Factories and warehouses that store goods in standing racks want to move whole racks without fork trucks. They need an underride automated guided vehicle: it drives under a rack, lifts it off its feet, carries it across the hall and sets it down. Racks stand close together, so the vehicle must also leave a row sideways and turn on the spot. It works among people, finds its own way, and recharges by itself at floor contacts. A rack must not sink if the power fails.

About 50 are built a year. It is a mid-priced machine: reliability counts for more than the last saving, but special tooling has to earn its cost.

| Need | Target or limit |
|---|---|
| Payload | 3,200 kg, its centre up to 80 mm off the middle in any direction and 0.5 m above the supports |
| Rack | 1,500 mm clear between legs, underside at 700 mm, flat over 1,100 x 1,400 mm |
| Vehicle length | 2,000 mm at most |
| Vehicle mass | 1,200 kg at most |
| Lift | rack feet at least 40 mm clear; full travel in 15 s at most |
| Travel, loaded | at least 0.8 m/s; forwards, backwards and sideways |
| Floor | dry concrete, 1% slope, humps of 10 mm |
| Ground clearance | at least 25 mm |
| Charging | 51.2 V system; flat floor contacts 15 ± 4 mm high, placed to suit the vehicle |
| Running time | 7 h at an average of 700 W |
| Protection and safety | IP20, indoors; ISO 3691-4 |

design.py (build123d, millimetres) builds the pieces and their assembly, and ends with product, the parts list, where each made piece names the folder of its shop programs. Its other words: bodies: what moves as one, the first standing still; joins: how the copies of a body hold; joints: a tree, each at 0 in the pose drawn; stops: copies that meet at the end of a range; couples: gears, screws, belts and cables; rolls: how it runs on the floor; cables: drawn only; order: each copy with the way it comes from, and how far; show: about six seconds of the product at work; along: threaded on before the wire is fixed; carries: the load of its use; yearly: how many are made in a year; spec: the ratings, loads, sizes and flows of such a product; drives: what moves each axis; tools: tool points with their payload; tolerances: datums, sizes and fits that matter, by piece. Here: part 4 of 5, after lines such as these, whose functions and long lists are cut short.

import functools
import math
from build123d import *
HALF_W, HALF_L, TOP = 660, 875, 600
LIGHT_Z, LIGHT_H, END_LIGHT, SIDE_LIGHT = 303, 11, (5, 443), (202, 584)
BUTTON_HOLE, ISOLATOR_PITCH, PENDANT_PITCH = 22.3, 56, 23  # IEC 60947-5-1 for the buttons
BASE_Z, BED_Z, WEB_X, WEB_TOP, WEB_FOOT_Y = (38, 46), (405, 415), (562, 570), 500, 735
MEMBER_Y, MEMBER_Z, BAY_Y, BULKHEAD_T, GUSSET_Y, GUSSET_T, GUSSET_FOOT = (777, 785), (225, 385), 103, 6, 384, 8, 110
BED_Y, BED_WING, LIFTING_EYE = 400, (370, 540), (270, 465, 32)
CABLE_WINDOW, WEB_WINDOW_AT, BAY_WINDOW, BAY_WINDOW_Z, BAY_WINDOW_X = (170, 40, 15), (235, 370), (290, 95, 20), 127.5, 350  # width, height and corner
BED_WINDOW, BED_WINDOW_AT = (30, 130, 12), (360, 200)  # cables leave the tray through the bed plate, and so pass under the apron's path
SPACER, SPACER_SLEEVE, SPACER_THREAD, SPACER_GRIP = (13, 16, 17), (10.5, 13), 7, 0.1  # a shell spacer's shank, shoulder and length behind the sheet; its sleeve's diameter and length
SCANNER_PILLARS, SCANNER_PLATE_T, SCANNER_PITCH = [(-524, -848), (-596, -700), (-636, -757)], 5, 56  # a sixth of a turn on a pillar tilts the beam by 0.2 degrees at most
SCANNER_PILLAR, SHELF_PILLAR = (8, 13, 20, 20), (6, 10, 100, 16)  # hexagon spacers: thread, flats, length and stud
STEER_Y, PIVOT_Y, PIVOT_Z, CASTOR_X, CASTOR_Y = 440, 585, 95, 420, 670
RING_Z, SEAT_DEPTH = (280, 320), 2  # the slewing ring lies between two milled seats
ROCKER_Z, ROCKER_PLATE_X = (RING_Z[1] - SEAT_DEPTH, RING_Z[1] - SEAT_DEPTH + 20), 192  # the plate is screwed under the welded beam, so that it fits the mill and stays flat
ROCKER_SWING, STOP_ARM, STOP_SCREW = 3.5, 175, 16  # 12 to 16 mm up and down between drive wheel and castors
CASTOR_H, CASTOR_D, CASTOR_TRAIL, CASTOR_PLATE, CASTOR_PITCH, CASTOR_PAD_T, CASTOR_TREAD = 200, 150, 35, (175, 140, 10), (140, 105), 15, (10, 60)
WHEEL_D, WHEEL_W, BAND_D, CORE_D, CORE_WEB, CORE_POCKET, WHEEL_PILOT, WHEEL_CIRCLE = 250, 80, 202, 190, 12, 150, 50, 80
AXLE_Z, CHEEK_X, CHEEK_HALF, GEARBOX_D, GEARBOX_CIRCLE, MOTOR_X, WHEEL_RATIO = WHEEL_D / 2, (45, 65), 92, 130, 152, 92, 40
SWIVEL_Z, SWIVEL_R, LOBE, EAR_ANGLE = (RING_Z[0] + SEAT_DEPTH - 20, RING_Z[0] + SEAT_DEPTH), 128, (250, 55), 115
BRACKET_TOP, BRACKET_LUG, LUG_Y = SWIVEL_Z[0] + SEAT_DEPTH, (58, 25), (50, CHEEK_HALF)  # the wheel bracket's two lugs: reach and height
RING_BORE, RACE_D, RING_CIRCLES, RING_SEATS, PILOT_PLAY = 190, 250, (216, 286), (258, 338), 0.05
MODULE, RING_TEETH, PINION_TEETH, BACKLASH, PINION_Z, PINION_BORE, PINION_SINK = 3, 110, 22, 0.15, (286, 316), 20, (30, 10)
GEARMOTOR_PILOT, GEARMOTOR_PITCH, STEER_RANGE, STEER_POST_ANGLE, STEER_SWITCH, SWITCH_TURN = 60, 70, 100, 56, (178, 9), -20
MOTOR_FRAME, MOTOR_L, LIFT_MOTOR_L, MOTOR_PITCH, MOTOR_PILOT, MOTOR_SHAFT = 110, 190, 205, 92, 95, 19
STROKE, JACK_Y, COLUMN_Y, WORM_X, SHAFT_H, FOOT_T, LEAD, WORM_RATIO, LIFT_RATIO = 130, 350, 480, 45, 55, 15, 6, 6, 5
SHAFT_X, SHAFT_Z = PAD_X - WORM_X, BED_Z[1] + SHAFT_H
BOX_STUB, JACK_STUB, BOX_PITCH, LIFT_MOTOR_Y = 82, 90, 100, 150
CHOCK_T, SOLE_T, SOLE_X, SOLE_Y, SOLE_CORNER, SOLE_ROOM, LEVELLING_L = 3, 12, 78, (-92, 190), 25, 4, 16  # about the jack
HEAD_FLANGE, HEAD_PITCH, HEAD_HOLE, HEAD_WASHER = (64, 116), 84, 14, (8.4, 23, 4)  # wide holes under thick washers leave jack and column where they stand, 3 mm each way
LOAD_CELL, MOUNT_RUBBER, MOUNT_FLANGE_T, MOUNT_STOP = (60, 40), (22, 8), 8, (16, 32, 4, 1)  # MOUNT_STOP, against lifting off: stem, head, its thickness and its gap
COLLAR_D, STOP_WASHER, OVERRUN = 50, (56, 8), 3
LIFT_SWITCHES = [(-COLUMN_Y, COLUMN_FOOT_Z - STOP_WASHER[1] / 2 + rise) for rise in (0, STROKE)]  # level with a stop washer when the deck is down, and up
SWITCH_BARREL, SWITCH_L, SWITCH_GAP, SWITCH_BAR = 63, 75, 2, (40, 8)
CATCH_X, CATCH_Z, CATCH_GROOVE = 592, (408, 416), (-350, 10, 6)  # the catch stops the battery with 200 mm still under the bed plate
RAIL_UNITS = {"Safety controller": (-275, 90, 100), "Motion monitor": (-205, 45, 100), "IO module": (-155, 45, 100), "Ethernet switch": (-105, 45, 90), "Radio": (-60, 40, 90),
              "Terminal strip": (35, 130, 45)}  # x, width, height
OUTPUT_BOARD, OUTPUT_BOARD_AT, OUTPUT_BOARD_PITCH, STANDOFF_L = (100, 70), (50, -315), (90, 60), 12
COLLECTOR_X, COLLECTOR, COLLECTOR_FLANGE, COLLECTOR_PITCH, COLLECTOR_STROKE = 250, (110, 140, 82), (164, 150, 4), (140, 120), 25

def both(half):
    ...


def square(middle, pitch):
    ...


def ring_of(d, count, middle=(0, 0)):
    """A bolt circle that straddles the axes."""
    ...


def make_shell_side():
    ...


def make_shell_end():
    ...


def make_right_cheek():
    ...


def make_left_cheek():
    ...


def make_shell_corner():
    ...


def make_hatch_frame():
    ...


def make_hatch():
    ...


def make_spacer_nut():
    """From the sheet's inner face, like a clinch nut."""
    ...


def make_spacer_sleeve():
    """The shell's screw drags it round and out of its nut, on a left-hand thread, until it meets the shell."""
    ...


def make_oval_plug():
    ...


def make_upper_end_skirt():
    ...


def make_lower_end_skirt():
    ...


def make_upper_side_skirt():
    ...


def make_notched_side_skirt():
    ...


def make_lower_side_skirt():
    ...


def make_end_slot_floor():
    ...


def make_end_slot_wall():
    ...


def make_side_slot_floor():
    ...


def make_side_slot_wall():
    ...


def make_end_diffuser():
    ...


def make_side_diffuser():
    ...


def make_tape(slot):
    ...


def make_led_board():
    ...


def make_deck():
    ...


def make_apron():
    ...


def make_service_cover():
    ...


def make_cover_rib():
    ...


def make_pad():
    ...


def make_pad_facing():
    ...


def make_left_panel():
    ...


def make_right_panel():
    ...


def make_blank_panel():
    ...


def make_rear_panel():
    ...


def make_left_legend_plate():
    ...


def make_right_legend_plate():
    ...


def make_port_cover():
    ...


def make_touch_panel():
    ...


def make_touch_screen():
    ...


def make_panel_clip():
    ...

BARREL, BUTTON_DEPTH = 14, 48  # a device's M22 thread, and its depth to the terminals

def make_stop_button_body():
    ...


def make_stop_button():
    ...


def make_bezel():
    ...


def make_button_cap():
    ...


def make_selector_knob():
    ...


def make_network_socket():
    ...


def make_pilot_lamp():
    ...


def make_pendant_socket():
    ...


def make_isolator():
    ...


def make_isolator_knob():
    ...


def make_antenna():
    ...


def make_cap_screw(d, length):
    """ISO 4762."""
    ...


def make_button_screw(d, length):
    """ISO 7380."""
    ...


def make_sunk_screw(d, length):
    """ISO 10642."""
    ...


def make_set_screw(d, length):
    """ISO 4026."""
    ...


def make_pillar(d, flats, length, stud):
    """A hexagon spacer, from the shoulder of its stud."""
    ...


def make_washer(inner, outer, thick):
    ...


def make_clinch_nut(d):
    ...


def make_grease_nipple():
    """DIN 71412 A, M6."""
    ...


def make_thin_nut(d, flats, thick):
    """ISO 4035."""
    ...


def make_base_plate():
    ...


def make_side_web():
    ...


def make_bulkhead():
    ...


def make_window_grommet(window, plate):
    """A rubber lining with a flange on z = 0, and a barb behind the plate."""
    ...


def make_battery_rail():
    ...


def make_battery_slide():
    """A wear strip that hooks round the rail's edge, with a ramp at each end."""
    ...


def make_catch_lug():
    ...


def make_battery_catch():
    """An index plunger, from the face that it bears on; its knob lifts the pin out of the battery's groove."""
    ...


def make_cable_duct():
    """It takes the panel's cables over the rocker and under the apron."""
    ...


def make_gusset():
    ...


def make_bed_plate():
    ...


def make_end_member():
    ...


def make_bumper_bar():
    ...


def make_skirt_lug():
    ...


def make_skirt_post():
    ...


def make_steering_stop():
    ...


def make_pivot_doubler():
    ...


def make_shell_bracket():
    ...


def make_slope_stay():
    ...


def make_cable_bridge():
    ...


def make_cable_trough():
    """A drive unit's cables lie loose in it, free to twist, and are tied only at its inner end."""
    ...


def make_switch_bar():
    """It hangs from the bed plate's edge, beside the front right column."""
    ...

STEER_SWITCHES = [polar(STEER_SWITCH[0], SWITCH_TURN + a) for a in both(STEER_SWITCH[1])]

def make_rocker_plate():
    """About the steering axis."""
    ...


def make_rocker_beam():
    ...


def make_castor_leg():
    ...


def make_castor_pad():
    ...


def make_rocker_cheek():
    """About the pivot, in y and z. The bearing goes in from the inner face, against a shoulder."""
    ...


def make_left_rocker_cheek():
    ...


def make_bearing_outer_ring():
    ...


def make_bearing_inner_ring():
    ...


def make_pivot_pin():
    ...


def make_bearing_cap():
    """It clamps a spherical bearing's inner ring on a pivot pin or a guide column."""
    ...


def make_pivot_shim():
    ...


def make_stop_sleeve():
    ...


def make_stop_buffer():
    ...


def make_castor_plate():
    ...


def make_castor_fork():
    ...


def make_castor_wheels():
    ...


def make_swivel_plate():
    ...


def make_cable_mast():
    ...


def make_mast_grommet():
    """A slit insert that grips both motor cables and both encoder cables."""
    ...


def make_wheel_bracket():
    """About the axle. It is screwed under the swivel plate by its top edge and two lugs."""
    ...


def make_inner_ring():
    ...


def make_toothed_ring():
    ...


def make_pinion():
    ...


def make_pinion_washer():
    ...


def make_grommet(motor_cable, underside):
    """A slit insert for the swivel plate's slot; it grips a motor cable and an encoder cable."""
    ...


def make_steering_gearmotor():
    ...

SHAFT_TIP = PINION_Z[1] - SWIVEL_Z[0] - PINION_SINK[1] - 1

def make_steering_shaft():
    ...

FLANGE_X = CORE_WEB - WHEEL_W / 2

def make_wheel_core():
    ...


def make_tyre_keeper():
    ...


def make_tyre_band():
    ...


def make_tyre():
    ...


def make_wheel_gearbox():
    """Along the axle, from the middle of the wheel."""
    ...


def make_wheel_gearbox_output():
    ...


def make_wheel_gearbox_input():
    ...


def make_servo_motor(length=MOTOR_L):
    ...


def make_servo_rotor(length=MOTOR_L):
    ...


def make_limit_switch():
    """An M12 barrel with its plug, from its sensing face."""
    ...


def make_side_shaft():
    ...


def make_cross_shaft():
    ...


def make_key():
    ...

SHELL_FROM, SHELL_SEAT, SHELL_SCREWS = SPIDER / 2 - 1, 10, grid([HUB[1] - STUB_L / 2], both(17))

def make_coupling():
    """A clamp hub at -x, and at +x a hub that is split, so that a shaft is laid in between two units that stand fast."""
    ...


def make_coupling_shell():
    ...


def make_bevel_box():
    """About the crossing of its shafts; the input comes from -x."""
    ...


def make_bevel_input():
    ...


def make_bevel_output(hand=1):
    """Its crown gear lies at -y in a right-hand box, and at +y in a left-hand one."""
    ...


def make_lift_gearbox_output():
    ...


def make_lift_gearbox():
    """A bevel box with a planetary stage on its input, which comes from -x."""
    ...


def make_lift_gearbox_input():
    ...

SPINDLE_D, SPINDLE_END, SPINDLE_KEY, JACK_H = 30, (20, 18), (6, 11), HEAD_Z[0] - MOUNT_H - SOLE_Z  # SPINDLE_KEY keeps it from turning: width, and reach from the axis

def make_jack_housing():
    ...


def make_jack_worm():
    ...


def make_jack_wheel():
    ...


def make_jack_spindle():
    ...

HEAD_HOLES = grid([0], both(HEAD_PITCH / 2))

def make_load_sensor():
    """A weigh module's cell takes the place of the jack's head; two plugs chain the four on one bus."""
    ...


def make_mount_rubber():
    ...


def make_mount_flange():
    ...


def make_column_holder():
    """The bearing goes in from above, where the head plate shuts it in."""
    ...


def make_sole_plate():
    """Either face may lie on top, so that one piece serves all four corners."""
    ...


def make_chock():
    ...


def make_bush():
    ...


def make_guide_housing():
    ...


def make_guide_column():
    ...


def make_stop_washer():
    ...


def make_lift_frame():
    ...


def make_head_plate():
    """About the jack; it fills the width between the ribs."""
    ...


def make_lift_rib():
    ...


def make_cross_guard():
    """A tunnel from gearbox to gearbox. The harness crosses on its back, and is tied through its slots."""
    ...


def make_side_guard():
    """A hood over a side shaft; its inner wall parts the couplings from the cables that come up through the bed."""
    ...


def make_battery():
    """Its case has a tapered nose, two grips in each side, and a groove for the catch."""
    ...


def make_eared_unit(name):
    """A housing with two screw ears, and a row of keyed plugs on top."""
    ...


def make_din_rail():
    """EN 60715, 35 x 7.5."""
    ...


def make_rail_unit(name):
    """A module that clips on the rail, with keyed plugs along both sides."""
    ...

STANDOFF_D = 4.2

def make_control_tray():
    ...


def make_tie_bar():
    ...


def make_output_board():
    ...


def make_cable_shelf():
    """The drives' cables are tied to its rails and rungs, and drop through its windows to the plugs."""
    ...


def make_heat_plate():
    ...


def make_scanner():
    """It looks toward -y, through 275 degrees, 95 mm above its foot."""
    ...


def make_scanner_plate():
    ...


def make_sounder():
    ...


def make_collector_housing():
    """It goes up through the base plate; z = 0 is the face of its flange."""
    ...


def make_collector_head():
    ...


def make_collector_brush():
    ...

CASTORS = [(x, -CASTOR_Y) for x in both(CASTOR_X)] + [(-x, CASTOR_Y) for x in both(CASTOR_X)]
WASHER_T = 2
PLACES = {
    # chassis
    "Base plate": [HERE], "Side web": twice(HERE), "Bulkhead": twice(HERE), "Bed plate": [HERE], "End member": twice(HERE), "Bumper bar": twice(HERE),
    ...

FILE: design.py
SCREWS = {
    ("ISO4762", STOP_SCREW, 50): ["Rocker stop screw"],
    ("ISO4762", 12, 40): ["Outer ring screw", "Lug screw"],
    ("ISO4762", 12, 35): ["Inner ring screw"],
    ("ISO4762", 12, 30): ["Pad screw"],
    ("ISO4762", 12, 25): ["Castor screw", "Beam screw", "Stop washer screw"],
    ("ISO4762", 10, 40): ["Bracket screw"],
    ("ISO4762", 10, 25): ["Wheel screw", "Jack foot screw", "Sole screw"],
    ("ISO4762", 8, 25): ["Gearbox screw", "Motor screw", "Guide screw", "Bevel box screw", "Pin screw", "Head screw"],
    ("ISO4762", 6, 20): ["Gearmotor screw", "Coupling screw"],
    ("ISO4762", 6, 16): ["Keeper screw", "Bridge screw", "Mast screw"],
    ("ISO4762", 6, 12): ["Tray screw"],
    ("ISO4762", 5, 12): ["Scanner screw", "Sounder screw"],
    ("ISO4762", 4, 12): ["Drive screw"],
    ("ISO4762", 4, 10): ["Unit screw"],
    ("ISO7380", 8, 20): ["Pinion screw"],
    ("ISO7380", 8, 16): ["Skirt screw", "Scanner plate screw"],
    ("ISO7380", 8, 12): ["Battery screw"],
    ("ISO7380", 6, 12): ["Duct screw", "Shelf screw"],
    ("ISO7380", 6, 8): ["Cover screw"],
    ("ISO7380", 5, 30): ["Shell screw"],
    ("ISO7380", 5, 12): ["Panel corner screw"],
    ("ISO7380", 5, 10): ["Slope screw", "Guard screw"],
    ("ISO7380", 5, 8): ["Hatch screw", "Panel screw", "Trough screw"],
    ("ISO7380", 4, 12): ["Isolator screw"],
    ("ISO7380", 4, 8): ["Blank screw"],
    ("ISO7380", 4, 6): ["Rail screw"],
    ("ISO7380", 3, 8): ["Pendant screw"],
    ("ISO7380", 3, 5): ["Legend screw", "Board screw"],
    ("ISO10642", 12, 30): ["Cap screw"],
    ("ISO10642", 6, 12): ["Slide screw", "Collector screw"],
    ("ISO4026", 10, LEVELLING_L): ["Levelling screw"],
}


def make_screw(name):
    standard, d, length = next(size for size, names in SCREWS.items() if name in names)
    return {"ISO4762": make_cap_screw, "ISO7380": make_button_screw, "ISO10642": make_sunk_screw, "ISO4026": make_set_screw}[standard](d, length)


def copies(name, piece):
    return [at * piece for at in PLACES[name]]


if __name__ == "__main__":
    assembly = Compound(children=[
        *copies("Base plate", make_base_plate()),  # Base plate
        *copies("Side web", make_side_web()),  # Side web
        *copies("Bulkhead", make_bulkhead()),  # Bulkhead
        *copies("Bed plate", make_bed_plate()),  # Bed plate
        *copies("End member", make_end_member()),  # End member
        *copies("Bumper bar", make_bumper_bar()),  # Bumper bar
        *copies("Battery rail", make_battery_rail()),  # Battery rail
        *copies("Catch lug", make_catch_lug()),  # Catch lug
        *copies("Gusset", make_gusset()),  # Gusset
        *copies("Skirt lug", make_skirt_lug()),  # Skirt lug
        *copies("Skirt post", make_skirt_post()),  # Skirt post
        *copies("Pivot doubler", make_pivot_doubler()),  # Pivot doubler
        *copies("Shell bracket", make_shell_bracket()),  # Shell bracket
        *copies("Cable bridge", make_cable_bridge()),  # Cable bridge
        *copies("Bridge screw", make_screw("Bridge screw")),  # Bridge screw, thread lock
        *copies("Slope stay", make_slope_stay()),  # Slope stay
        *copies("Switch bar", make_switch_bar()),  # Switch bar

        *copies("Web grommet", make_window_grommet(CABLE_WINDOW, WEB_X[1] - WEB_X[0])),  # Web grommet
        *copies("Bay grommet", make_window_grommet(BAY_WINDOW, BULKHEAD_T)),  # Bay grommet
        *copies("Bed grommet", make_window_grommet(BED_WINDOW, BED_Z[1] - BED_Z[0])),  # Bed grommet
        *copies("Cable duct", make_cable_duct()),  # Cable duct
        *copies("Duct screw", make_screw("Duct screw")),  # Duct screw, thread lock
        *copies("Cable trough", make_cable_trough()),  # Cable trough
        *copies("Trough screw", make_screw("Trough screw")),  # Trough screw, thread lock
        *copies("Rocker plate", make_rocker_plate()),  # Rocker plate
        *copies("Rocker beam", make_rocker_beam()),  # Rocker beam
        *copies("Beam screw", make_screw("Beam screw")),  # Beam screw, thread lock
        *copies("Rocker cheek", make_rocker_cheek()),  # Rocker cheek
        *copies("Left rocker cheek", make_left_rocker_cheek()),  # Left rocker cheek
        *copies("Castor leg", make_castor_leg()),  # Castor leg
        *copies("Castor pad", make_castor_pad()),  # Castor pad
        *copies("Steering stop", make_steering_stop()),  # Steering stop
        *copies("Bearing outer ring", make_bearing_outer_ring()),  # Bearing outer ring
        *copies("Bearing inner ring", make_bearing_inner_ring()),  # Bearing inner ring
        *copies("Bearing cap", make_bearing_cap()),  # Bearing cap
        *copies("Cap screw", make_screw("Cap screw")),  # Cap screw, thread lock
        *copies("Pivot shim", make_pivot_shim()),  # Pivot shim
        *copies("Pivot pin", make_pivot_pin()),  # Pivot pin
        *copies("Pin screw", make_screw("Pin screw")),  # Pin screw, thread lock
        *copies("Stop sleeve", make_stop_sleeve()),  # Stop sleeve
        *copies("Stop buffer", make_stop_buffer()),  # Stop buffer
        *copies("Rocker stop screw", make_screw("Rocker stop screw")),  # Rocker stop screw, thread lock
        *copies("Castor plate", make_castor_plate()),  # Castor plate
        *copies("Castor fork", make_castor_fork()),  # Castor fork
        *copies("Castor wheels", make_castor_wheels()),  # Castor wheels
        *copies("Castor screw", make_screw("Castor screw")),  # Castor screw, thread lock
        *copies("Swivel plate", make_swivel_plate()),  # Swivel plate
        *copies("Inner ring", make_inner_ring()),  # Inner ring
        *copies("Toothed ring", make_toothed_ring()),  # Toothed ring
        *copies("Wheel bracket", make_wheel_bracket()),  # Wheel bracket
        *copies("Bracket screw", make_screw("Bracket screw")),  # Bracket screw, thread lock
        *copies("Lug screw", make_screw("Lug screw")),  # Lug screw, thread lock
        *copies("Inner ring screw", make_screw("Inner ring screw")),  # Inner ring screw, thread lock
        *copies("Outer ring screw", make_screw("Outer ring screw")),  # Outer ring screw, thread lock
        *copies("Wheel gearbox", make_wheel_gearbox()),  # Wheel gearbox
        *copies("Wheel gearbox output", make_wheel_gearbox_output()),  # Wheel gearbox output
        *copies("Wheel gearbox input", make_wheel_gearbox_input()),  # Wheel gearbox input
        *copies("Gearbox screw", make_screw("Gearbox screw")),  # Gearbox screw, thread lock
        *copies("Wheel core", make_wheel_core()),  # Wheel core
        *copies("Tyre band", make_tyre_band()),  # Tyre band
        *copies("Tyre", make_tyre()),  # Tyre
        *copies("Tyre keeper", make_tyre_keeper()),  # Tyre keeper
        *copies("Keeper screw", make_screw("Keeper screw")),  # Keeper screw, thread lock
        *copies("Wheel screw", make_screw("Wheel screw")),  # Wheel screw, thread lock
        *copies("Servo motor", make_servo_motor()),  # Servo motor
        *copies("Servo rotor", make_servo_rotor()),  # Servo rotor
        *copies("Motor screw", make_screw("Motor screw")),  # Motor screw, thread lock
        *copies("Steering gearmotor", make_steering_gearmotor()),  # Steering gearmotor
        *copies("Steering shaft", make_steering_shaft()),  # Steering shaft
        *copies("Gearmotor screw", make_screw("Gearmotor screw")),  # Gearmotor screw, thread lock
        *copies("Pinion", make_pinion()),  # Pinion
        *copies("Pinion washer", make_pinion_washer()),  # Pinion washer
        *copies("Pinion screw", make_screw("Pinion screw")),  # Pinion screw, thread lock
        *copies("Wheel cable grommet", make_grommet(13, BRACKET_TOP)),  # Wheel cable grommet
        *copies("Steering cable grommet", make_grommet(9, SWIVEL_Z[0])),  # Steering cable grommet
        *copies("Cable mast", make_cable_mast()),  # Cable mast
        *copies("Mast grommet", make_mast_grommet()),  # Mast grommet
        *copies("Mast screw", make_screw("Mast screw")),  # Mast screw, thread lock
        *copies("Limit switch", make_limit_switch()),  # Limit switch
        *copies("Switch nut", make_thin_nut(12, 17, 4)),  # Switch nut
        *copies("Lift gearbox", make_lift_gearbox()),  # Lift gearbox
        *copies("Lift gearbox output", make_lift_gearbox_output()),  # Lift gearbox output
        *copies("Lift gearbox input", make_lift_gearbox_input()),  # Lift gearbox input
        *copies("Lift motor", make_servo_motor(LIFT_MOTOR_L)),  # Lift motor
        *copies("Lift rotor", make_servo_rotor(LIFT_MOTOR_L)),  # Lift rotor
        *copies("Bevel box", make_bevel_box()),  # Bevel box
        *copies("Bevel input", make_bevel_input()),  # Bevel input
        *copies("Bevel output", make_bevel_output()),  # Bevel output
        *copies("Left bevel box", make_bevel_box()),  # Left bevel box
        *copies("Left bevel input", make_bevel_input()),  # Left bevel input
        *copies("Left bevel output", make_bevel_output(-1)),  # Left bevel output
        *copies("Bevel box screw", make_screw("Bevel box screw")),  # Bevel box screw, thread lock
        *copies("Cross shaft", make_cross_shaft()),  # Cross shaft
        *copies("Side shaft", make_side_shaft()),  # Side shaft
        *copies("Key", make_key()),  # Key
        *copies("Coupling", make_coupling()),  # Coupling
        *copies("Coupling shell", make_coupling_shell()),  # Coupling shell
        *copies("Coupling screw", make_screw("Coupling screw")),  # Coupling screw, thread lock
        *copies("Jack housing", make_jack_housing()),  # Jack housing
        *copies("Jack wheel", make_jack_wheel()),  # Jack wheel
        *copies("Jack spindle", make_jack_spindle()),  # Jack spindle
        *copies("Jack worm", make_jack_worm()),  # Jack worm
        *copies("Jack foot screw", make_screw("Jack foot screw")),  # Jack foot screw, thread lock
        *copies("Sole plate", make_sole_plate()),  # Sole plate
        *copies("Chock", make_chock()),  # Chock
        *copies("Levelling screw", make_screw("Levelling screw")),  # Levelling screw, thread lock
        *copies("Sole screw", make_screw("Sole screw")),  # Sole screw, thread lock
        *copies("Cross guard", make_cross_guard()),  # Cross guard
        *copies("Side guard", make_side_guard()),  # Side guard
        *copies("Guard screw", make_screw("Guard screw")),  # Guard screw, thread lock
        *copies("Guide housing", make_guide_housing()),  # Guide housing
        *copies("Bush", make_bush()),  # Bush
        *copies("Grease nipple", make_grease_nipple()),  # Grease nipple
        *copies("Guide screw", make_screw("Guide screw")),  # Guide screw, thread lock
        *copies("Guide column", make_guide_column()),  # Guide column
        *copies("Stop washer", make_stop_washer()),  # Stop washer
        *copies("Stop washer screw", make_screw("Stop washer screw")),  # Stop washer screw, thread lock
        *copies("Lift frame", make_lift_frame()),  # Lift frame
        *copies("Head plate", make_head_plate()),  # Head plate
        *copies("Lift rib", make_lift_rib()),  # Lift rib
        *copies("Head washer", make_washer(*HEAD_WASHER)),  # Head washer
        *copies("Head screw", make_screw("Head screw")),  # Head screw, thread lock
        *copies("Column holder", make_column_holder()),  # Column holder
        *copies("Load sensor", make_load_sensor()),  # Load sensor
        *copies("Mount rubber", make_mount_rubber()),  # Mount rubber
        *copies("Mount flange", make_mount_flange()),  # Mount flange
        *copies("Deck", make_deck()),  # Deck
        *copies("Apron", make_apron()),  # Apron
        *copies("Service cover", make_service_cover()),  # Service cover
        *copies("Cover rib", make_cover_rib()),  # Cover rib
        *copies("Cover screw", make_screw("Cover screw")),  # Cover screw, thread lock
        *copies("Pad", make_pad()),  # Pad
        *copies("Pad facing", make_pad_facing()),  # Pad facing
        *copies("Pad screw", make_screw("Pad screw")),  # Pad screw, thread lock
        *copies("Battery", make_battery()),  # Battery
        *copies("Battery screw", make_screw("Battery screw")),  # Battery screw, thread lock
        *copies("Battery catch", make_battery_catch()),  # Battery catch
        *copies("Battery slide", make_battery_slide()),  # Battery slide
        *copies("Slide screw", make_screw("Slide screw")),  # Slide screw, thread lock
        *copies("Collector housing", make_collector_housing()),  # Collector housing
        *copies("Collector head", make_collector_head()),  # Collector head
        *copies("Collector brush", make_collector_brush()),  # Collector brush
        *copies("Collector screw", make_screw("Collector screw")),  # Collector screw, thread lock
        *copies("Control tray", make_control_tray()),  # Control tray
        *copies("Tray screw", make_screw("Tray screw")),  # Tray screw, thread lock
        *copies("DIN rail", make_din_rail()),  # DIN rail
        *copies("Rail screw", make_screw("Rail screw")),  # Rail screw, thread lock
        *copies("Safety controller", make_rail_unit("Safety controller")),  # Safety controller
        *copies("Motion monitor", make_rail_unit("Motion monitor")),  # Motion monitor
        *copies("IO module", make_rail_unit("IO module")),  # IO module
        *copies("Ethernet switch", make_rail_unit("Ethernet switch")),  # Ethernet switch
        *copies("Radio", make_rail_unit("Radio")),  # Radio
        *copies("Terminal strip", make_rail_unit("Terminal strip")),  # Terminal strip
        *copies("Navigation computer", make_eared_unit("Navigation computer")),  # Navigation computer
        *copies("Gyro", make_eared_unit("Gyro")),  # Gyro
        *copies("Fuse holder", make_eared_unit("Fuse holder")),  # Fuse holder
        *copies("Control fuse", make_eared_unit("Control fuse")),  # Control fuse
        *copies("Contactor", make_eared_unit("Contactor")),  # Contactor
        *copies("Charge diode", make_eared_unit("Charge diode")),  # Charge diode
        *copies("Bus bar", make_eared_unit("Bus bar")),  # Bus bar
        *copies("Unit screw", make_screw("Unit screw")),  # Unit screw, thread lock
        *copies("Standoff", make_washer(3, STANDOFF_D, STANDOFF_L)),  # Standoff
        *copies("Output board", make_output_board()),  # Output board
        *copies("Board screw", make_screw("Board screw")),  # Board screw, thread lock
        *copies("Heat plate", make_heat_plate()),  # Heat plate
        *copies("Shelf pillar", make_pillar(*SHELF_PILLAR)),  # Shelf pillar
        *copies("Cable shelf", make_cable_shelf()),  # Cable shelf
        *copies("Tie bar", make_tie_bar()),  # Tie bar
        *copies("Shelf screw", make_screw("Shelf screw")),  # Shelf screw, thread lock
        *copies("Converter", make_eared_unit("Converter")),  # Converter
        *copies("Steering drive", make_eared_unit("Steering drive")),  # Steering drive
        *copies("Servo drive", make_eared_unit("Servo drive")),  # Servo drive
        *copies("Drive screw", make_screw("Drive screw")),  # Drive screw, thread lock
        *copies("Safety scanner", make_scanner()),  # Safety scanner
        *copies("Scanner plate", make_scanner_plate()),  # Scanner plate
        *copies("Scanner screw", make_screw("Scanner screw")),  # Scanner screw, thread lock
        *copies("Scanner pillar", make_pillar(*SCANNER_PILLAR)),  # Scanner pillar
        *copies("Pillar nut", make_thin_nut(8, 13, 4)),  # Pillar nut
        *copies("Scanner plate screw", make_screw("Scanner plate screw")),  # Scanner plate screw, thread lock
        *copies("Sounder", make_sounder()),  # Sounder
        *copies("Sounder screw", make_screw("Sounder screw")),  # Sounder screw, thread lock
        *copies("Lower end skirt", make_lower_end_skirt()),  # Lower end skirt
        *copies("End slot floor", make_end_slot_floor()),  # End slot floor
        *copies("End slot wall", make_end_slot_wall()),  # End slot wall
        *copies("Lower side skirt", make_lower_side_skirt()),  # Lower side skirt
        *copies("Side slot floor", make_side_slot_floor()),  # Side slot floor
        *copies("Side slot wall", make_side_slot_wall()),  # Side slot wall
        *copies("Upper end skirt", make_upper_end_skirt()),  # Upper end skirt
        *copies("Upper side skirt", make_upper_side_skirt()),  # Upper side skirt
        *copies("Notched side skirt", make_notched_side_skirt()),  # Notched side skirt
        *copies("Skirt washer", make_washer(8.4, 24, WASHER_T)),  # Skirt washer
        *copies("Skirt screw", make_screw("Skirt screw")),  # Skirt screw, thread lock
        *copies("End diffuser", make_end_diffuser()),  # End diffuser
        *copies("Side diffuser", make_side_diffuser()),  # Side diffuser
        *copies("End tape", make_tape(END_LIGHT)),  # End tape
        *copies("Side tape", make_tape(SIDE_LIGHT)),  # Side tape
        *copies("LED board", make_led_board()),  # LED board
        *copies("Shell side", make_shell_side()),  # Shell side
        *copies("Shell end", make_shell_end()),  # Shell end
        *copies("Right cheek", make_right_cheek()),  # Right cheek
        *copies("Left cheek", make_left_cheek()),  # Left cheek
        *copies("Hatch frame", make_hatch_frame()),  # Hatch frame
        *copies("Hatch", make_hatch()),  # Hatch
        *copies("Shell corner", make_shell_corner()),  # Shell corner
        *copies("Shell screw", make_screw("Shell screw")),  # Shell screw, thread lock
        *copies("Slope screw", make_screw("Slope screw")),  # Slope screw, thread lock
        *copies("Spacer nut", make_spacer_nut()),  # Spacer nut
        *copies("Spacer sleeve", make_spacer_sleeve()),  # Spacer sleeve
        *copies("Panel nut", make_clinch_nut(5)),  # Panel nut
        *copies("Blank nut", make_clinch_nut(4)),  # Blank nut
        *copies("Hatch screw", make_screw("Hatch screw")),  # Hatch screw, thread lock
        *copies("Oval plug", make_oval_plug()),  # Oval plug
        *copies("Left panel", make_left_panel()),  # Left panel
        *copies("Right panel", make_right_panel()),  # Right panel
        *copies("Blank panel", make_blank_panel()),  # Blank panel
        *copies("Rear panel", make_rear_panel()),  # Rear panel
        *copies("Panel screw", make_screw("Panel screw")),  # Panel screw, thread lock
        *copies("Panel corner screw", make_screw("Panel corner screw")),  # Panel corner screw, thread lock
        *copies("Blank screw", make_screw("Blank screw")),  # Blank screw, thread lock
        *copies("Left legend plate", make_left_legend_plate()),  # Left legend plate
        *copies("Right legend plate", make_right_legend_plate()),  # Right legend plate
        *copies("Port cover", make_port_cover()),  # Port cover
        *copies("Legend screw", make_screw("Legend screw")),  # Legend screw, thread lock
        *copies("Touch panel", make_touch_panel()),  # Touch panel
        *copies("Touch screen", make_touch_screen()),  # Touch screen
        *copies("Panel clip", make_panel_clip()),  # Panel clip
        *copies("Emergency stop body", make_stop_button_body()),  # Emergency stop body
        *copies("Emergency stop button", make_stop_button()),  # Emergency stop button
        *copies("Start bezel", make_bezel()),  # Start bezel
        *copies("Start button", make_button_cap()),  # Start button
        *copies("Halt bezel", make_bezel()),  # Halt bezel
        *copies("Halt button", make_button_cap()),  # Halt button
        *copies("Selector bezel", make_bezel()),  # Selector bezel
        *copies("Selector knob", make_selector_knob()),  # Selector knob
        *copies("Button nut", make_thin_nut(22, 27, 5)),  # Button nut
        *copies("Network socket", make_network_socket()),  # Network socket
        *copies("Pilot lamp", make_pilot_lamp()),  # Pilot lamp
        *copies("Lamp nut", make_thin_nut(8, 13, 4)),  # Lamp nut
        *copies("Pendant socket", make_pendant_socket()),  # Pendant socket
        *copies("Pendant screw", make_screw("Pendant screw")),  # Pendant screw, thread lock
        *copies("Isolator", make_isolator()),  # Isolator
        *copies("Isolator knob", make_isolator_knob()),  # Isolator knob
        *copies("Isolator screw", make_screw("Isolator screw")),  # Isolator screw, thread lock
        *copies("Antenna", make_antenna()),  # Antenna
        *copies("Antenna nut", make_thin_nut(16, 22, 6)),  # Antenna nut
    ])


# ---------------------------------------------------------------- Makers' lists
YELLOW, BLACK, ZINC = "#e6dc3c paint", "#1e1e1e paint", "zinc steel"
S355, S235, DC01, ALLOY = "structural steel S355", "mild steel S235", "steel DC01", "aluminium 5052-H32"
MADE = {
    (S355, BLACK): ["Base plate", "Side web", "Bulkhead", "Bed plate", "End member", "Gusset", "Pivot doubler", "Rocker plate", "Rocker beam", "Rocker cheek", "Left rocker cheek", "Castor leg", "Castor pad",
                    "Swivel plate", "Wheel bracket", "Lift frame", "Head plate", "Lift rib"],
    (S235, BLACK): ["Bumper bar", "Battery rail", "Catch lug", "Skirt lug", "Skirt post", "Shell bracket", "Slope stay", "Cable bridge", "Switch bar", "Steering stop", "Scanner plate", "Cable mast"],
    (DC01, BLACK): ["Lower end skirt", "End slot floor", "End slot wall", "Lower side skirt", "Side slot floor", "Side slot wall", "Upper end skirt", "Upper side skirt", "Notched side skirt"],
    (DC01, YELLOW): ["Shell side", "Shell end", "Shell corner", "Hatch", "Apron", "Service cover"],
    (S235, YELLOW): ["Right cheek", "Left cheek", "Hatch frame", "Deck", "Cover rib"],
    (ALLOY, "#2b2b2d paint"): ["Left panel", "Right panel", "Blank panel", "Rear panel", "Port cover", "Cable trough"],
    (ALLOY, "#353537 paint"): ["Left legend plate", "Right legend plate"],
    (ALLOY, "aluminium"): ["Heat plate", "Control tray", "Cross guard", "Side guard", "Cable shelf", "Tie bar"],
    ("aluminium 6063-T6", "aluminium"): ["Cable duct"],
    ("aluminium 6061-T6", "black anodised"): ["Pad"],
    ("rubber NBR", "black rubber"): ["Pad facing"],
    ("TPU", "#b5552a rubber"): ["Stop buffer"],
    ("stainless steel 304", "stainless steel"): ["Pivot shim"],
    ("phosphor bronze", "bronze"): ["Bush"],
    ("alloy steel 42CrMo4", "steel"): ["Pivot pin"],
    ("steel C45", "steel"): ["Guide column"],
    ("steel C45", "blackened steel"): ["Cross shaft", "Side shaft"],
    ("case-hardening steel 16MnCr5", "steel"): ["Pinion"],
    ("cast iron", "cast iron"): ["Wheel core"],
    (S355, ZINC): ["Guide housing", "Stop washer", "Pinion washer", "Tyre keeper", "Stop sleeve", "Bearing cap", "Column holder", "Sole plate"],
    ("PC", "#b4f5c3 plastic"): ["End diffuser", "Side diffuser"],
    ("FR4", "green plastic"): ["LED board", "Output board"],
    ("acetal (POM)", "black plastic"): ["Battery slide"],
}
PITCH = {3: 0.5, 4: 0.7, 5: 0.8, 6: 1, 8: 1.25, 10: 1.5, 12: 1.75, 16: 2, 20: 2.5}


def listed(piece):
    """The vehicle shakes, so every screw comes with a locking patch, DIN 267-28."""
    return f"{piece}, thread lock" if piece.endswith(" screw") else piece


def threads(d, points, z0, z1, male=False, pitch=None):
    return [{"male": male, "d": d, "pitch": pitch or PITCH[d], "from": [*q, z0], "to": [*q, z1]} for q in points]


def barrel(d, pitch, z0, z1, male=True):
    return threads(d, [(0, 0)], z0, z1, male, pitch)


def unit(name, *parts):
    """A bought unit. Each part: its name, finish, material and grams, and its threads if it has any."""
    return {piece: {"bought": name, "finish": finish, "material": material, "grams": grams, **({"threads": more[0]} if more else {})} for piece, finish, material, grams, *more in parts}


STEEL, ALU, IRON, PLASTIC = "steel C45", "aluminium 6061-T6", "cast iron", "PA6-GF30"
FINE_THREADS = {"Rocker plate": threads(12, STEER_SWITCHES, *ROCKER_Z, pitch=1), "Catch lug": threads(12, [(CATCH_X, 0)], *CATCH_Z, pitch=1.5),
                "Switch bar": [{"male": False, "d": 12, "pitch": 1, "from": [BED_WING[0] - SWITCH_BAR[1], *q], "to": [BED_WING[0], *q]} for q in LIFT_SWITCHES]}
M22 = barrel(22, 1.5, 0, -BARREL)
BOUGHT = {
    **unit("twin-wheel swivel castor 150 mm, crowned, polyurethane 75 Shore D, 16 kN, sealed ball races", ("Castor plate", ZINC, STEEL, 2400), ("Castor fork", ZINC, STEEL, 3400), ("Castor wheels", "#b5552a rubber", "TPU", 5400)),
    **unit("spherical plain bearing GE 30, 30 x 47 x 22, PTFE lined, 158 kN static", ("Bearing outer ring", "steel", "bearing steel 100Cr6", 85), ("Bearing inner ring", "chrome", "bearing steel 100Cr6", 75)),
    **unit("sealed four-point ball slewing ring bearing, module 3, 110 outer teeth", ("Inner ring", "steel", STEEL, 5200), ("Toothed ring", "blackened steel", STEEL, 8500, threads(12, ring_of(RING_CIRCLES[1], 8), RING_Z[1], RING_Z[1] - 26))),
    **unit("planetary wheel gearbox 40:1, 260 Nm rated, 450 Nm peak, 600 Nm in an emergency stop, paired taper roller bearings, lip seal",
           ("Wheel gearbox", "dark grey paint", STEEL, 5200, threads(8, square((0, 0), MOTOR_PITCH), MOTOR_X, MOTOR_X - 18)),
           ("Wheel gearbox output", "steel", STEEL, 3200, threads(10, ring_of(WHEEL_CIRCLE, 8), FLANGE_X, FLANGE_X + 18)), ("Wheel gearbox input", "steel", STEEL, 500)),
    **unit("press-on tyre 250 x 80, bore 190, polyurethane 92 Shore A on a steel band", ("Tyre band", "steel", S235, 2300), ("Tyre", "#b5552a rubber", "TPU", 1600)),
    **unit("brushless servo motor 48 V 1.5 kW 4.8 Nm 3000 rpm, with 6 Nm brake and absolute safety encoder", ("Servo motor", "black paint", ALU, 5200), ("Servo rotor", "steel", STEEL, 2300)),
    **unit("brushless servo motor 48 V 1.9 kW 6 Nm 3000 rpm, with 8 Nm brake and multi-turn encoder", ("Lift motor", "black paint", ALU, 5700), ("Lift rotor", "steel", STEEL, 2600)),
    **unit("servo gearmotor 48 V 400 W, planetary 40:1, 43 Nm rated, 110 Nm peak, with brake and absolute safety encoder",
           ("Steering gearmotor", "black paint", ALU, 3700), ("Steering shaft", "steel", STEEL, 400, barrel(8, 1.25, SHAFT_TIP, SHAFT_TIP - 18, False))),
    **unit("inductive proximity switch M12x1 x 75, flush, range 4 mm, 24 V", ("Limit switch", "chrome", "brass C360", 35, barrel(12, 1, SWITCH_BARREL, 0))),
    **unit("grease nipple DIN 71412 A M6", ("Grease nipple", ZINC, STEEL, 3, barrel(6, 1, 0, -5.5))),
    **unit("bevel planetary gearbox 5:1, 65 Nm, through shaft 16",
           ("Lift gearbox", "blue paint", IRON, 5500, [{"male": False, "d": 8, "pitch": 1.25, "from": [-LIFT_MOTOR_Y, *q], "to": [18 - LIFT_MOTOR_Y, *q]} for q in square((0, 0), MOTOR_PITCH)]),
           ("Lift gearbox output", "steel", STEEL, 450), ("Lift gearbox input", "steel", STEEL, 650)),
    **unit("spiral bevel gearbox 1:1, 35 Nm, shafts 16, right hand", ("Bevel box", "blue paint", IRON, 3600), ("Bevel input", "steel", STEEL, 250), ("Bevel output", "steel", STEEL, 450)),
    **unit("spiral bevel gearbox 1:1, 35 Nm, shafts 16, left hand", ("Left bevel box", "blue paint", IRON, 3600), ("Left bevel input", "steel", STEEL, 250), ("Left bevel output", "steel", STEEL, 450)),
    **unit("worm gearbox screw jack 25 kN, 6:1, translating keyed lead screw Tr30x6, thrust bearings, safety nut", ("Jack housing", "#c8502d paint", IRON, 5200), ("Jack worm", "steel", STEEL, 450),
           ("Jack wheel", "bronze", "phosphor bronze", 950), ("Jack spindle", "steel", STEEL, 1300, barrel(SPINDLE_END[0], 2.5, JACK_H, JACK_H + SPINDLE_END[1]))),
    **unit("jaw coupling size 24, 60 Nm, keyed hubs 16, one a clamp hub and one split", ("Coupling", "aluminium", ALU, 320, threads(6, SHELL_SCREWS, -0.5, -15))),
    **unit("half shell for a split coupling hub, size 24, bore 16", ("Coupling shell", "aluminium", ALU, 65)),
    **unit("parallel key DIN 6885 A 5x5x18", ("Key", "steel", STEEL, 3)),
    **unit("weigh module 30 kN: load cell with amplifier and bus, 24 V, M20 with locking screw, and a steel-laminated elastomer mount, 200 N/mm sideways, with lift-off stop",
           ("Load sensor", "stainless steel", "stainless steel 304", 750, barrel(SPINDLE_END[0], 2.5, 0, SPINDLE_END[1] + 4, False)), ("Mount rubber", "black rubber", "rubber NR", 45),
           ("Mount flange", ZINC, S355, 420, threads(8, HEAD_HOLES, 0, -MOUNT_FLANGE_T))),
    **unit("steel-filled epoxy resin for chocking machines, 120 MPa", ("Chock", "dark grey plastic", "resin", 190)),
    **{name: part for name, (d, flats, length, stud), grams in (("Scanner pillar", SCANNER_PILLAR, 25), ("Shelf pillar", SHELF_PILLAR, 68))
       for part in unit(f"hexagon spacer M{d} x {length}, {flats} across flats, stud {stud}", (name, ZINC, STEEL, grams, barrel(d, PITCH[d], 0, -stud) + barrel(d, PITCH[d], length, length - 2 * d, False))).values()},
    **unit("self-adjusting tolerance compensation nut M5, with a knurled press-in shank, 8 mm of travel",
           ("Spacer nut", ZINC, STEEL, 12, barrel(5, 0.8, SPACER[2] - SPACER_THREAD, SPACER[2], False)), ("Spacer sleeve", ZINC, STEEL, 6)),
    **unit("index plunger M12x1.5, pin 8, with knob", ("Battery catch", "black plastic", STEEL, 40, barrel(12, 1.5, 0, -12))),
    **unit("lithium iron phosphate battery 51.2 V 150 Ah with BMS protection, thermistors and a fuse of its own", ("Battery", "#3a4a5a paint", DC01, 75000)),
    **unit("DIN rail EN 60715 35 x 7.5", ("DIN rail", ZINC, "galvanised steel DX51D", 150)),
    **unit("safety controller 24 V 8 W, PL e", ("Safety controller", "yellow plastic", PLASTIC, 450)),
    **unit("safe speed and position monitor 24 V 3 W, four axes, PL e", ("Motion monitor", "yellow plastic", PLASTIC, 250)),
    **unit("I/O module 24 V 3 W", ("IO module", "grey plastic", PLASTIC, 220)),
    **unit("Ethernet switch 24 V 4 W, 8 ports", ("Ethernet switch", "dark grey plastic", PLASTIC, 280)),
    **unit("WLAN client 24 V 6 W, two antenna ports", ("Radio", "dark grey plastic", PLASTIC, 260)),
    **unit("fused terminal strip 24 V 20 A", ("Terminal strip", "light grey plastic", PLASTIC, 350)),
    **unit("fanless navigation computer 24 V 30 W", ("Navigation computer", "aluminium", ALU, 1200)),
    **unit("gyro and inertial sensor 24 V 1 W", ("Gyro", "orange plastic", ALU, 60)),
    **unit("fuse holder with main fuse 80 V 150 A", ("Fuse holder", "black plastic", PLASTIC, 180)),
    **unit("fuse holder with fuse 80 V 20 A", ("Control fuse", "black plastic", PLASTIC, 40)),
    **unit("retractable two-pole current collector 100 A, whole head sprung 20 mm, self-locking linear actuator 24 V 12 W, stroke 25, with end switches",
           ("Collector housing", "dark grey paint", ALU, 1900), ("Collector head", "black plastic", PLASTIC, 520), ("Collector brush", "copper", "copper", 150)),
    **unit("contactor 80 V 200 A, coil 24 V, with mirror contact and precharge", ("Contactor", "black plastic", PLASTIC, 430)),
    **unit("reverse-blocking diode module 200 V 80 A, fused, with a charger-present output", ("Charge diode", "black plastic", ALU, 300)),
    **unit("covered two-pole bus bar 250 A with branch fuses", ("Bus bar", "red plastic", PLASTIC, 600)),
    **unit("DC/DC converter 48 V to 24 V 480 W, with remote on-off", ("Converter", "aluminium", ALU, 950)),
    **unit("servo drive 48 V 12 A, 35 A peak, SS1 and STO, safe brake output with release input, encoder output", ("Steering drive", "dark grey paint", ALU, 650)),
    **unit("servo drive 48 V 45 A, 120 A peak, SS1 and STO, safe brake output with release input, encoder output", ("Servo drive", "dark grey paint", ALU, 900)),
    **unit("safety laser scanner 24 V 7 W, 275 degrees, with range data by Ethernet", ("Safety scanner", "#1c1c1c plastic", ALU, 1150, threads(5, square((0, 0), SCANNER_PITCH), 0, 10))),
    **unit("horn sounder 24 V 2 W", ("Sounder", "black plastic", PLASTIC, 160)),
    **unit("double-sided acrylic foam tape 7 x 0.8", ("End tape", "grey plastic", "foam", 2), ("Side tape", "grey plastic", "foam", 2)),
    **unit("oval blanking plug 56 x 36", ("Oval plug", "black rubber", "rubber EPDM", 5)),
    **unit("7-inch touch panel 24 V 6 W, 214 x 158", ("Touch panel", "#a9b0ba plastic", "PC-ABS", 680), ("Touch screen", "#e4e9ec plastic", "glass", 100)),
    **unit("screw clip for the touch panel", ("Panel clip", "black plastic", PLASTIC, 5)),
    **unit("emergency stop button 40 mm, two contacts 24 V 3 A, with yellow collar", ("Emergency stop body", "#dcd23c plastic", PLASTIC, 35, M22), ("Emergency stop button", "#e8323c plastic", PLASTIC, 20)),
    **unit("green push button 22 mm, 24 V 3 A", ("Start bezel", "chrome", "zinc", 30, M22), ("Start button", "#6ec850 plastic", "PC", 3)),
    **unit("black push button 22 mm, 24 V 3 A", ("Halt bezel", "chrome", "zinc", 30, M22), ("Halt button", "black plastic", "PC", 3)),
    **unit("on-off selector switch 22 mm, 24 V 3 A", ("Selector bezel", "chrome", "zinc", 30, M22), ("Selector knob", "black plastic", "PC", 6)),
    **unit("slit cable grommet 42 x 18, holes 13 and 7", ("Wheel cable grommet", "black rubber", "rubber EPDM", 15)),
    **unit("slit cable grommet 42 x 18, holes 9 and 7", ("Steering cable grommet", "black rubber", "rubber EPDM", 17)),
    **unit("slit cable grommet 48, holes 13, 9, 7 and 7", ("Mast grommet", "black rubber", "rubber EPDM", 14)),
    **unit("edge grommet for a window 130 x 30", ("Bed grommet", "black rubber", "rubber EPDM", 15)),
    **unit("edge grommet for a window 170 x 40", ("Web grommet", "black rubber", "rubber EPDM", 18)),
    **unit("edge grommet for a window 290 x 95", ("Bay grommet", "black rubber", "rubber EPDM", 30)),
    **unit("RJ45 panel socket 22 mm with cap", ("Network socket", "black plastic", PLASTIC, 22, M22)),
    **unit("LED pilot lamp 8 mm 24 V", ("Pilot lamp", "white plastic", "PC", 4, barrel(8, 0.75, 0, -14))),
    **unit("circular socket for the hand pendant, square flange", ("Pendant socket", "chrome", "zinc", 40)),
    **unit("battery isolator switch 60 V 200 A", ("Isolator", "black plastic", PLASTIC, 260, threads(4, square((0, 0), ISOLATOR_PITCH), 0, -10)), ("Isolator knob", "#e0b428 plastic", PLASTIC, 40)),
    **unit("dome antenna 2.4 and 5 GHz", ("Antenna", "#38383a plastic", "ASA", 130, barrel(16, 1.5, 0, -16))),
    **unit("lock nut M12x1", ("Switch nut", "chrome", "brass C360", 4, barrel(12, 1, 0, 4, False))),
    **unit("lock nut M22x1.5", ("Button nut", "black plastic", PLASTIC, 2, barrel(22, 1.5, 0, 5, False))),
    **unit("lock nut M8x0.75", ("Lamp nut", "chrome", "brass C360", 3, barrel(8, 0.75, 0, 4, False))),
    **unit("lock nut M16x1.5", ("Antenna nut", "chrome", "brass C360", 10, barrel(16, 1.5, 0, 6, False))),
    **unit("wide washer ISO 7093, 8.4 x 24 x 2", ("Skirt washer", ZINC, S235, 6)),
    **unit("thick hardened washer DIN 6340, 8.4 x 23 x 4", ("Head washer", "blackened steel", STEEL, 11)),
    "Pillar nut": {"bought": "ISO4035 M8"},
    "Panel nut": {"bought": "CLINCH M5"}, "Blank nut": {"bought": "CLINCH M4"},
    "Standoff": {"bought": f"STANDOFF M3x{STANDOFF_L}"},
    **{listed(name): {"bought": f"{standard} M{d}x{length}", "finish": ZINC if standard == "ISO7380" else "blackened steel"} for (standard, d, length), names in SCREWS.items() for name in names},
}


# ---------------------------------------------------------------- What moves, and what is joined
def every(*pieces):
    return [f"{listed(piece)}-{k + 1}" for piece in pieces for k in range(len(PLACES[piece]))]


def share(k, shares, *pieces):
    """The k-th of so many equal shares of these pieces' copies."""
    return [name for piece in pieces for names in [every(piece)] for name in names[k * len(names) // shares:(k + 1) * len(names) // shares]]


def some(piece, *numbers):
    return [f"{listed(piece)}-{n}" for n in numbers]


def spot(copy):
    piece, _, number = copy.rpartition("-")
    return list(PLACES[piece][int(number) - 1].position)


def pairs(kind, firsts, seconds):
    """Joins each of the firsts to its share of the seconds."""
    return [[a, seconds[k * len(seconds) // len(firsts)], kind] for k, a in enumerate(firsts)]


X, Y, Z = [1, 0, 0], [0, 1, 0], [0, 0, 1]
ENDS, SIDES = ("front", "rear"), ("right", "left")
SHAFT_FITTINGS, CHEEKS = ("Key", "Coupling", "Coupling shell", "Coupling screw"), ("Rocker cheek", "Left rocker cheek")
RINGS, WEIGH_MODULE, SPACERS = ("Bearing outer ring", "Bearing inner ring"), ("Load sensor", "Mount rubber", "Mount flange"), ("Spacer nut", "Spacer sleeve")
BEVEL_INPUTS, BEVEL_OUTPUTS = every("Bevel input", "Left bevel input"), every("Bevel output", "Left bevel output")
bodies = {"chassis": ["Base plate-1"],
          "deck": every("Lift frame", "Head plate", "Lift rib", "Jack spindle", *WEIGH_MODULE, "Head washer", "Head screw", "Guide column", "Column holder", "Stop washer", "Stop washer screw",
                        "Deck", "Apron", "Service cover", "Cover rib", "Cover screw", "Pad", "Pad facing", "Pad screw") + share(1, 2, *RINGS, "Bearing cap", "Cap screw"),
          "collector": every("Collector head", "Collector brush"),
          "cross shaft": every("Lift gearbox output", "Cross shaft", "Bevel input", "Left bevel input") + share(0, 3, *SHAFT_FITTINGS),
          "lift rotor": ["Lift rotor-1", "Lift gearbox input-1"]}
# The lift works from 0 to STROKE; its hard stops lie OVERRUN beyond.
joints = [{"name": "lift", "type": "slide", "on": "chassis", "moves": "deck", "at": [0, 0, TOP], "axis": Z, "range": [-OVERRUN, STROKE + OVERRUN]},
          {"name": "collector", "type": "slide", "on": "chassis", "moves": "collector", "at": spot("Collector head-1"), "axis": [0, 0, -1], "range": [0, COLLECTOR_STROKE]}]
couples, drives = [], []
stops = [{"joint": "lift", "at": -OVERRUN, "between": ["Guide column-1", "Bush-1"]}, {"joint": "lift", "at": STROKE + OVERRUN, "between": ["Stop washer-1", "Bush-5"]},
         *[{"joint": "collector", "at": at, "between": ["Collector head-1", "Collector housing-1"]} for at in (0, COLLECTOR_STROKE)]]


def hinge(name, parent, members, at, axis, **more):
    bodies[name] = members
    joints.append({"name": name, "type": "hinge", "on": parent, "moves": name, "at": at, "axis": axis, **more})


hinge("cross shaft", "chassis", bodies["cross shaft"], [0, 0, SHAFT_Z], X)
hinge("lift rotor", "chassis", bodies["lift rotor"], [0, LIFT_MOTOR_Y, SHAFT_Z], Y)
for k in range(4):
    hinge(f"jack nut {k + 1}", "chassis", [f"Jack wheel-{k + 1}"], spot(f"Jack wheel-{k + 1}"), Z)
    couples.append({"follows": f"jack nut {k + 1}", "drive": "lift", "ratio": -360 / LEAD, "between": [f"Jack wheel-{k + 1}", f"Jack spindle-{k + 1}"], "unit": True})
for k, side in enumerate(SIDES):
    hinge(f"{side} shaft", "chassis", [BEVEL_OUTPUTS[k], *share(k, 2, "Side shaft", "Jack worm"), *share(k + 1, 3, *SHAFT_FITTINGS)], spot(BEVEL_OUTPUTS[k]), Y)
    couples += [{"follows": f"{side} shaft", "drive": f"jack nut {n}", "ratio": WORM_RATIO * (-1) ** k, "between": [f"Jack worm-{n}", f"Jack wheel-{n}"], "unit": True} for n in (2 * k + 1, 2 * k + 2)]
    couples.append({"follows": "cross shaft", "drive": f"{side} shaft", "ratio": -(-1) ** k, "between": [BEVEL_INPUTS[k], BEVEL_OUTPUTS[k]], "unit": True})
couples.append({"follows": "lift rotor", "drive": "cross shaft", "ratio": LIFT_RATIO, "between": ["Lift gearbox input-1", "Lift gearbox output-1"], "unit": True})
# 6 N m x 5 at the cross shaft, 1 mm a turn, 90% through the bevel gears and 25% through the jacks; the drive holds the peak to 12 N m
drives.append({"joint": "lift", "by": ["Lift motor-1", "Lift rotor-1"], "rated": 42400, "peak": 84800, "speed": 10, "brake": True})
drives.append({"joint": "collector", "by": ["Collector housing-1", "Collector head-1"], "rated": 150, "peak": 200, "speed": 15, "brake": True})

for k, end in enumerate(ENDS):
    n, way, rocker, steering, wheel = k + 1, (-1, 1)[k], f"{end} rocker", f"{end} steering", f"{end} wheel"
    hinge(rocker, "chassis", share(k, 2, "Rocker plate", "Rocker beam", *CHEEKS, "Castor leg", "Castor pad", "Steering stop", "Beam screw", "Castor plate", "Castor screw", "Toothed ring", "Outer ring screw")
          + [name for piece in ("Bearing outer ring", "Limit switch", "Switch nut") for name in some(piece, 2 * k + 1, 2 * k + 2)], [0, way * PIVOT_Y, PIVOT_Z], X,
          range=list(both(ROCKER_SWING)), holds_by="load")  # it is the uneven floor that moves a rocker, with its three wheels on the ground
    hinge(steering, rocker, share(k, 2, "Swivel plate", "Wheel bracket", "Bracket screw", "Lug screw", "Inner ring", "Inner ring screw", "Wheel gearbox", "Gearbox screw", "Steering gearmotor", "Gearmotor screw",
                                  "Wheel cable grommet", "Steering cable grommet", "Cable mast", "Mast grommet", "Mast screw", "Servo motor") + share(k, 3, "Motor screw"),
          [0, way * STEER_Y, SWIVEL_Z[1]], Z, range=list(both(STEER_RANGE)))
    hinge(f"{end} pinion", steering, share(k, 2, "Steering shaft", "Pinion", "Pinion washer", "Pinion screw"), spot(f"Pinion-{n}"), Z)
    hinge(wheel, steering, share(k, 2, "Wheel gearbox output", "Wheel core", "Tyre band", "Tyre", "Tyre keeper", "Keeper screw", "Wheel screw"), [0, way * STEER_Y, AXLE_Z], X)
    hinge(f"{end} rotor", steering, [f"Servo rotor-{n}", f"Wheel gearbox input-{n}"], spot(f"Servo rotor-{n}"), X)
    couples += [{"follows": f"{end} pinion", "drive": steering, "ratio": RING_TEETH / PINION_TEETH, "between": [f"Pinion-{n}", f"Toothed ring-{n}"], "planet": True},
                {"follows": f"{end} rotor", "drive": wheel, "ratio": WHEEL_RATIO, "between": [f"Wheel gearbox input-{n}", f"Wheel gearbox output-{n}"], "unit": True}]
    drives += [{"joint": steering, "by": [f"Steering gearmotor-{n}", f"Steering shaft-{n}"], "rated": 200, "peak": 500, "speed": 45, "brake": True},
               {"joint": wheel, "by": [f"Servo motor-{n}", f"Servo rotor-{n}"], "rated": 172, "peak": 430, "speed": 450, "brake": True}]
    stops += [{"joint": rocker, "at": at, "between": [f"Rocker cheek-{n}", f"Stop buffer-{2 * k + 1}"]} for at in both(ROCKER_SWING)]
for k in range(4):
    hinge(f"castor {k + 1}", f"{ENDS[k // 2]} rocker", [f"Castor fork-{k + 1}"], [*CASTORS[k], CASTOR_H], Z)
    hinge(f"castor wheel {k + 1}", f"castor {k + 1}", [f"Castor wheels-{k + 1}"], spot(f"Castor wheels-{k + 1}"), X)

WEBS = every("Side web")
joins = [
    # MAG fillet welds of the chassis, the rockers and the lift frame
    *pairs("weld", every("Side web", "Bulkhead", "Bumper bar", "Skirt lug", "Gusset"), ["Base plate-1"]),
    *pairs("weld", every("Side web", "Bulkhead", "Gusset", "Switch bar"), ["Bed plate-1"]),
    *[[a, web, "weld"] for a in every("Bulkhead", "End member") for web in WEBS],
    *[join for piece in ("Gusset", "Pivot doubler", "Shell bracket") for join in pairs("weld", every(piece), WEBS)],
    *pairs("weld", every("Battery rail"), every("Bulkhead")[::-1]),
    ["Catch lug-1", WEBS[0], "weld"], *pairs("weld", every("Slope stay"), every("End member")),
    *pairs("weld", every("Skirt post"), [name for k in (1, 2) for name in (f"End member-{k}", f"Side web-{k}", f"Side web-{k}")]),
    *pairs("weld", every("Castor leg"), every("Rocker beam")), *pairs("weld", every("Steering stop"), every("Rocker plate")),
    *pairs("weld", every(*CHEEKS), 2 * every("Rocker beam")), *pairs("weld", every("Castor pad"), every("Castor leg")),
    *pairs("weld", every("Head plate", "Lift rib"), ["Lift frame-1"]),
    # TIG welds of the covers; the long seams of the aprons, the cover's ribs and the scanner slot are stitched, and listed as whole seams
    *pairs("weld", every("Apron"), ["Deck-1"]), *pairs("weld", every("Cover rib"), ["Service cover-1"]), *pairs("weld", every("Hatch frame"), every("Shell side")),
    *[[a, b, "weld"] for a in every("Shell side") for b in every("Shell end")],
    *pairs("weld", every("Right cheek"), every("Shell end")), *pairs("weld", every("Left cheek"), every("Shell end")),
    *pairs("weld", every("Right cheek"), every("Shell side")), *pairs("weld", every("Left cheek"), every("Shell side")[::-1]),
    *pairs("weld", every("Shell corner"), every("Shell side")), *pairs("weld", every("Shell corner"), some("Shell end", 1, 2, 2, 1)),
    *pairs("weld", every("End slot floor"), every("Lower end skirt")), *pairs("weld", every("End slot wall"), every("End slot floor")),
    *pairs("weld", every("Side slot floor"), every("Lower side skirt")), *pairs("weld", every("Side slot wall"), every("Side slot floor")),
    *pairs("press", every("Bush"), 2 * every("Guide housing")), *pairs("press", every("Bearing outer ring"), [f"{piece}-{n}" for n in (1, 2) for piece in CHEEKS] + every("Column holder")),
    *pairs("press", every("Mast grommet"), every("Cable mast")),
    *pairs("press", every("Wheel cable grommet"), every("Swivel plate")), *pairs("press", every("Steering cable grommet"), every("Swivel plate")),
    *pairs("press", every("Tyre band"), every("Wheel core")), *pairs("press", every("Standoff"), ["Control tray-1"]),
    *pairs("press", every("Panel nut"), every("Shell end")), *pairs("press", every("Blank nut"), ["Shell end-1"]),
    *pairs("press", every("Spacer nut"), [name for k in (1, 2) for name in (*3 * [f"Upper end skirt-{k}"], f"Upper side skirt-{k}", f"Notched side skirt-{k}", *4 * [f"Shell bracket-{2 * k - 1}"], *4 * [f"Shell bracket-{2 * k}"])]),
    *pairs("press", every("Key"), every("Cross shaft") + every("Side shaft")), *pairs("clamp", every("Coupling"), every("Cross shaft") + every("Side shaft")),
    *pairs("clamp", every("Coupling"), ["Lift gearbox output-1", BEVEL_INPUTS[0], "Lift gearbox output-1", BEVEL_INPUTS[1], *[name for k in range(4) for name in (BEVEL_OUTPUTS[k // 2], f"Jack worm-{k + 1}")]]),
    *pairs("snap", every(*RAIL_UNITS), ["DIN rail-1"]),
    *pairs("clamp", every("Panel clip"), ["Touch panel-1"]), ["Touch screen-1", "Touch panel-1", "glue"],
    *pairs("snap", every("Oval plug"), every("Shell side")), *pairs("snap", every("Web grommet"), WEBS), ["Bay grommet-1", "Bulkhead-1", "snap"], *pairs("snap", every("Bed grommet"), ["Bed plate-1"]),
    *pairs("glue", every("Pad facing"), every("Pad")), *pairs("glue", every("Chock"), ["Bed plate-1"]),
    # foam tape under the diffusers, a bead of silicone behind each board
    *pairs("glue", every("End tape", "Side tape"), every("End diffuser", "Side diffuser")), *pairs("glue", every("End tape"), every("Upper end skirt")),
    *pairs("glue", every("Side tape"), [f"{piece}-{k}" for k in (1, 2) for piece in ("Upper side skirt", "Notched side skirt")]),
    *pairs("glue", every("LED board"), every("End diffuser", "Side diffuser")),
]


# ---------------------------------------------------------------- The order of assembly
UP, DOWN, RIGHT, LEFT, FRONT, BACK, OUT, IN = (0, 0, 1), (0, 0, -1), (1, 0, 0), (-1, 0, 0), (0, -1, 0), (0, 1, 0), (0, -1, 1), (0, 1, -1)


def put(names, way=None, travel=60, k=0):
    """A step; for k = 1 its way is turned by half a turn, like the copies."""
    step = {"put": [names] if isinstance(names, str) else names}
    return step if way is None else {**step, "from": [way[0] * (-1) ** k, way[1] * (-1) ** k, way[2]], "travel": travel}


def one_by_one(names, way, travel=60, k=0):
    return [put(name, way, travel, k) for name in names]


def group(name, *steps):
    return {"group": name, "steps": list(steps)}


def drive_axle(k):
    mine = lambda *pieces: share(k, 2, *pieces)
    end, cheeks = ENDS[k], mine(*CHEEKS)
    return [
        group(f"{end} rocker", put(mine("Rocker beam")), put(mine("Castor leg"), DOWN), put(mine("Castor pad"), DOWN), put(cheeks[0], RIGHT, k=k), put(cheeks[1], LEFT, k=k)),
        group(f"{end} plate", put(mine("Rocker plate")), put(mine("Steering stop"), DOWN)),
        group(f"{end} swivel", put(mine("Swivel plate")), put(mine("Wheel bracket"), DOWN), put(mine("Bracket screw"), UP), put(mine("Lug screw"), DOWN)),
        group(f"{end} wheel", put(mine("Wheel core")), put(mine("Tyre band", "Tyre"), LEFT, 100, k), put(mine("Tyre keeper"), LEFT, k=k), put(mine("Keeper screw"), LEFT, k=k)),
        group(f"{end} drive unit", put(f"@{end} swivel"), put(mine("Wheel cable grommet", "Steering cable grommet"), DOWN),
              put(mine("Wheel gearbox", "Wheel gearbox output", "Wheel gearbox input"), RIGHT, 300, k), put(mine("Gearbox screw"), RIGHT, k=k),
              put(f"@{end} wheel", LEFT, 320, k), put(mine("Wheel screw"), LEFT, k=k), put(mine("Servo motor", "Servo rotor"), RIGHT, 100, k), put(share(k, 3, "Motor screw"), RIGHT, 220, k),
              put(mine("Inner ring", "Toothed ring"), UP), put(mine("Inner ring screw"), UP), put(mine("Steering gearmotor", "Steering shaft"), DOWN, 300), put(mine("Gearmotor screw"), DOWN, 240),
              put(mine("Pinion"), UP), put(mine("Pinion washer"), UP), put(mine("Pinion screw"), UP), put(mine("Cable mast"), UP), put(mine("Mast screw"), UP, 100), put(mine("Mast grommet"), UP, 20)),
        group(f"{end} axle", put(f"@{end} rocker"), *[put(share(2 * k + j, 8, *RINGS), way, k=k) for j, way in enumerate((LEFT, RIGHT))],
              put(f"@{end} plate", DOWN), put(mine("Beam screw"), UP, 100), put(f"@{end} drive unit", DOWN, 150), put(mine("Outer ring screw"), UP, 130),
              put(some("Limit switch", 2 * k + 1, 2 * k + 2), UP, 150), put(some("Switch nut", 2 * k + 1, 2 * k + 2), UP, 100)),
    ]
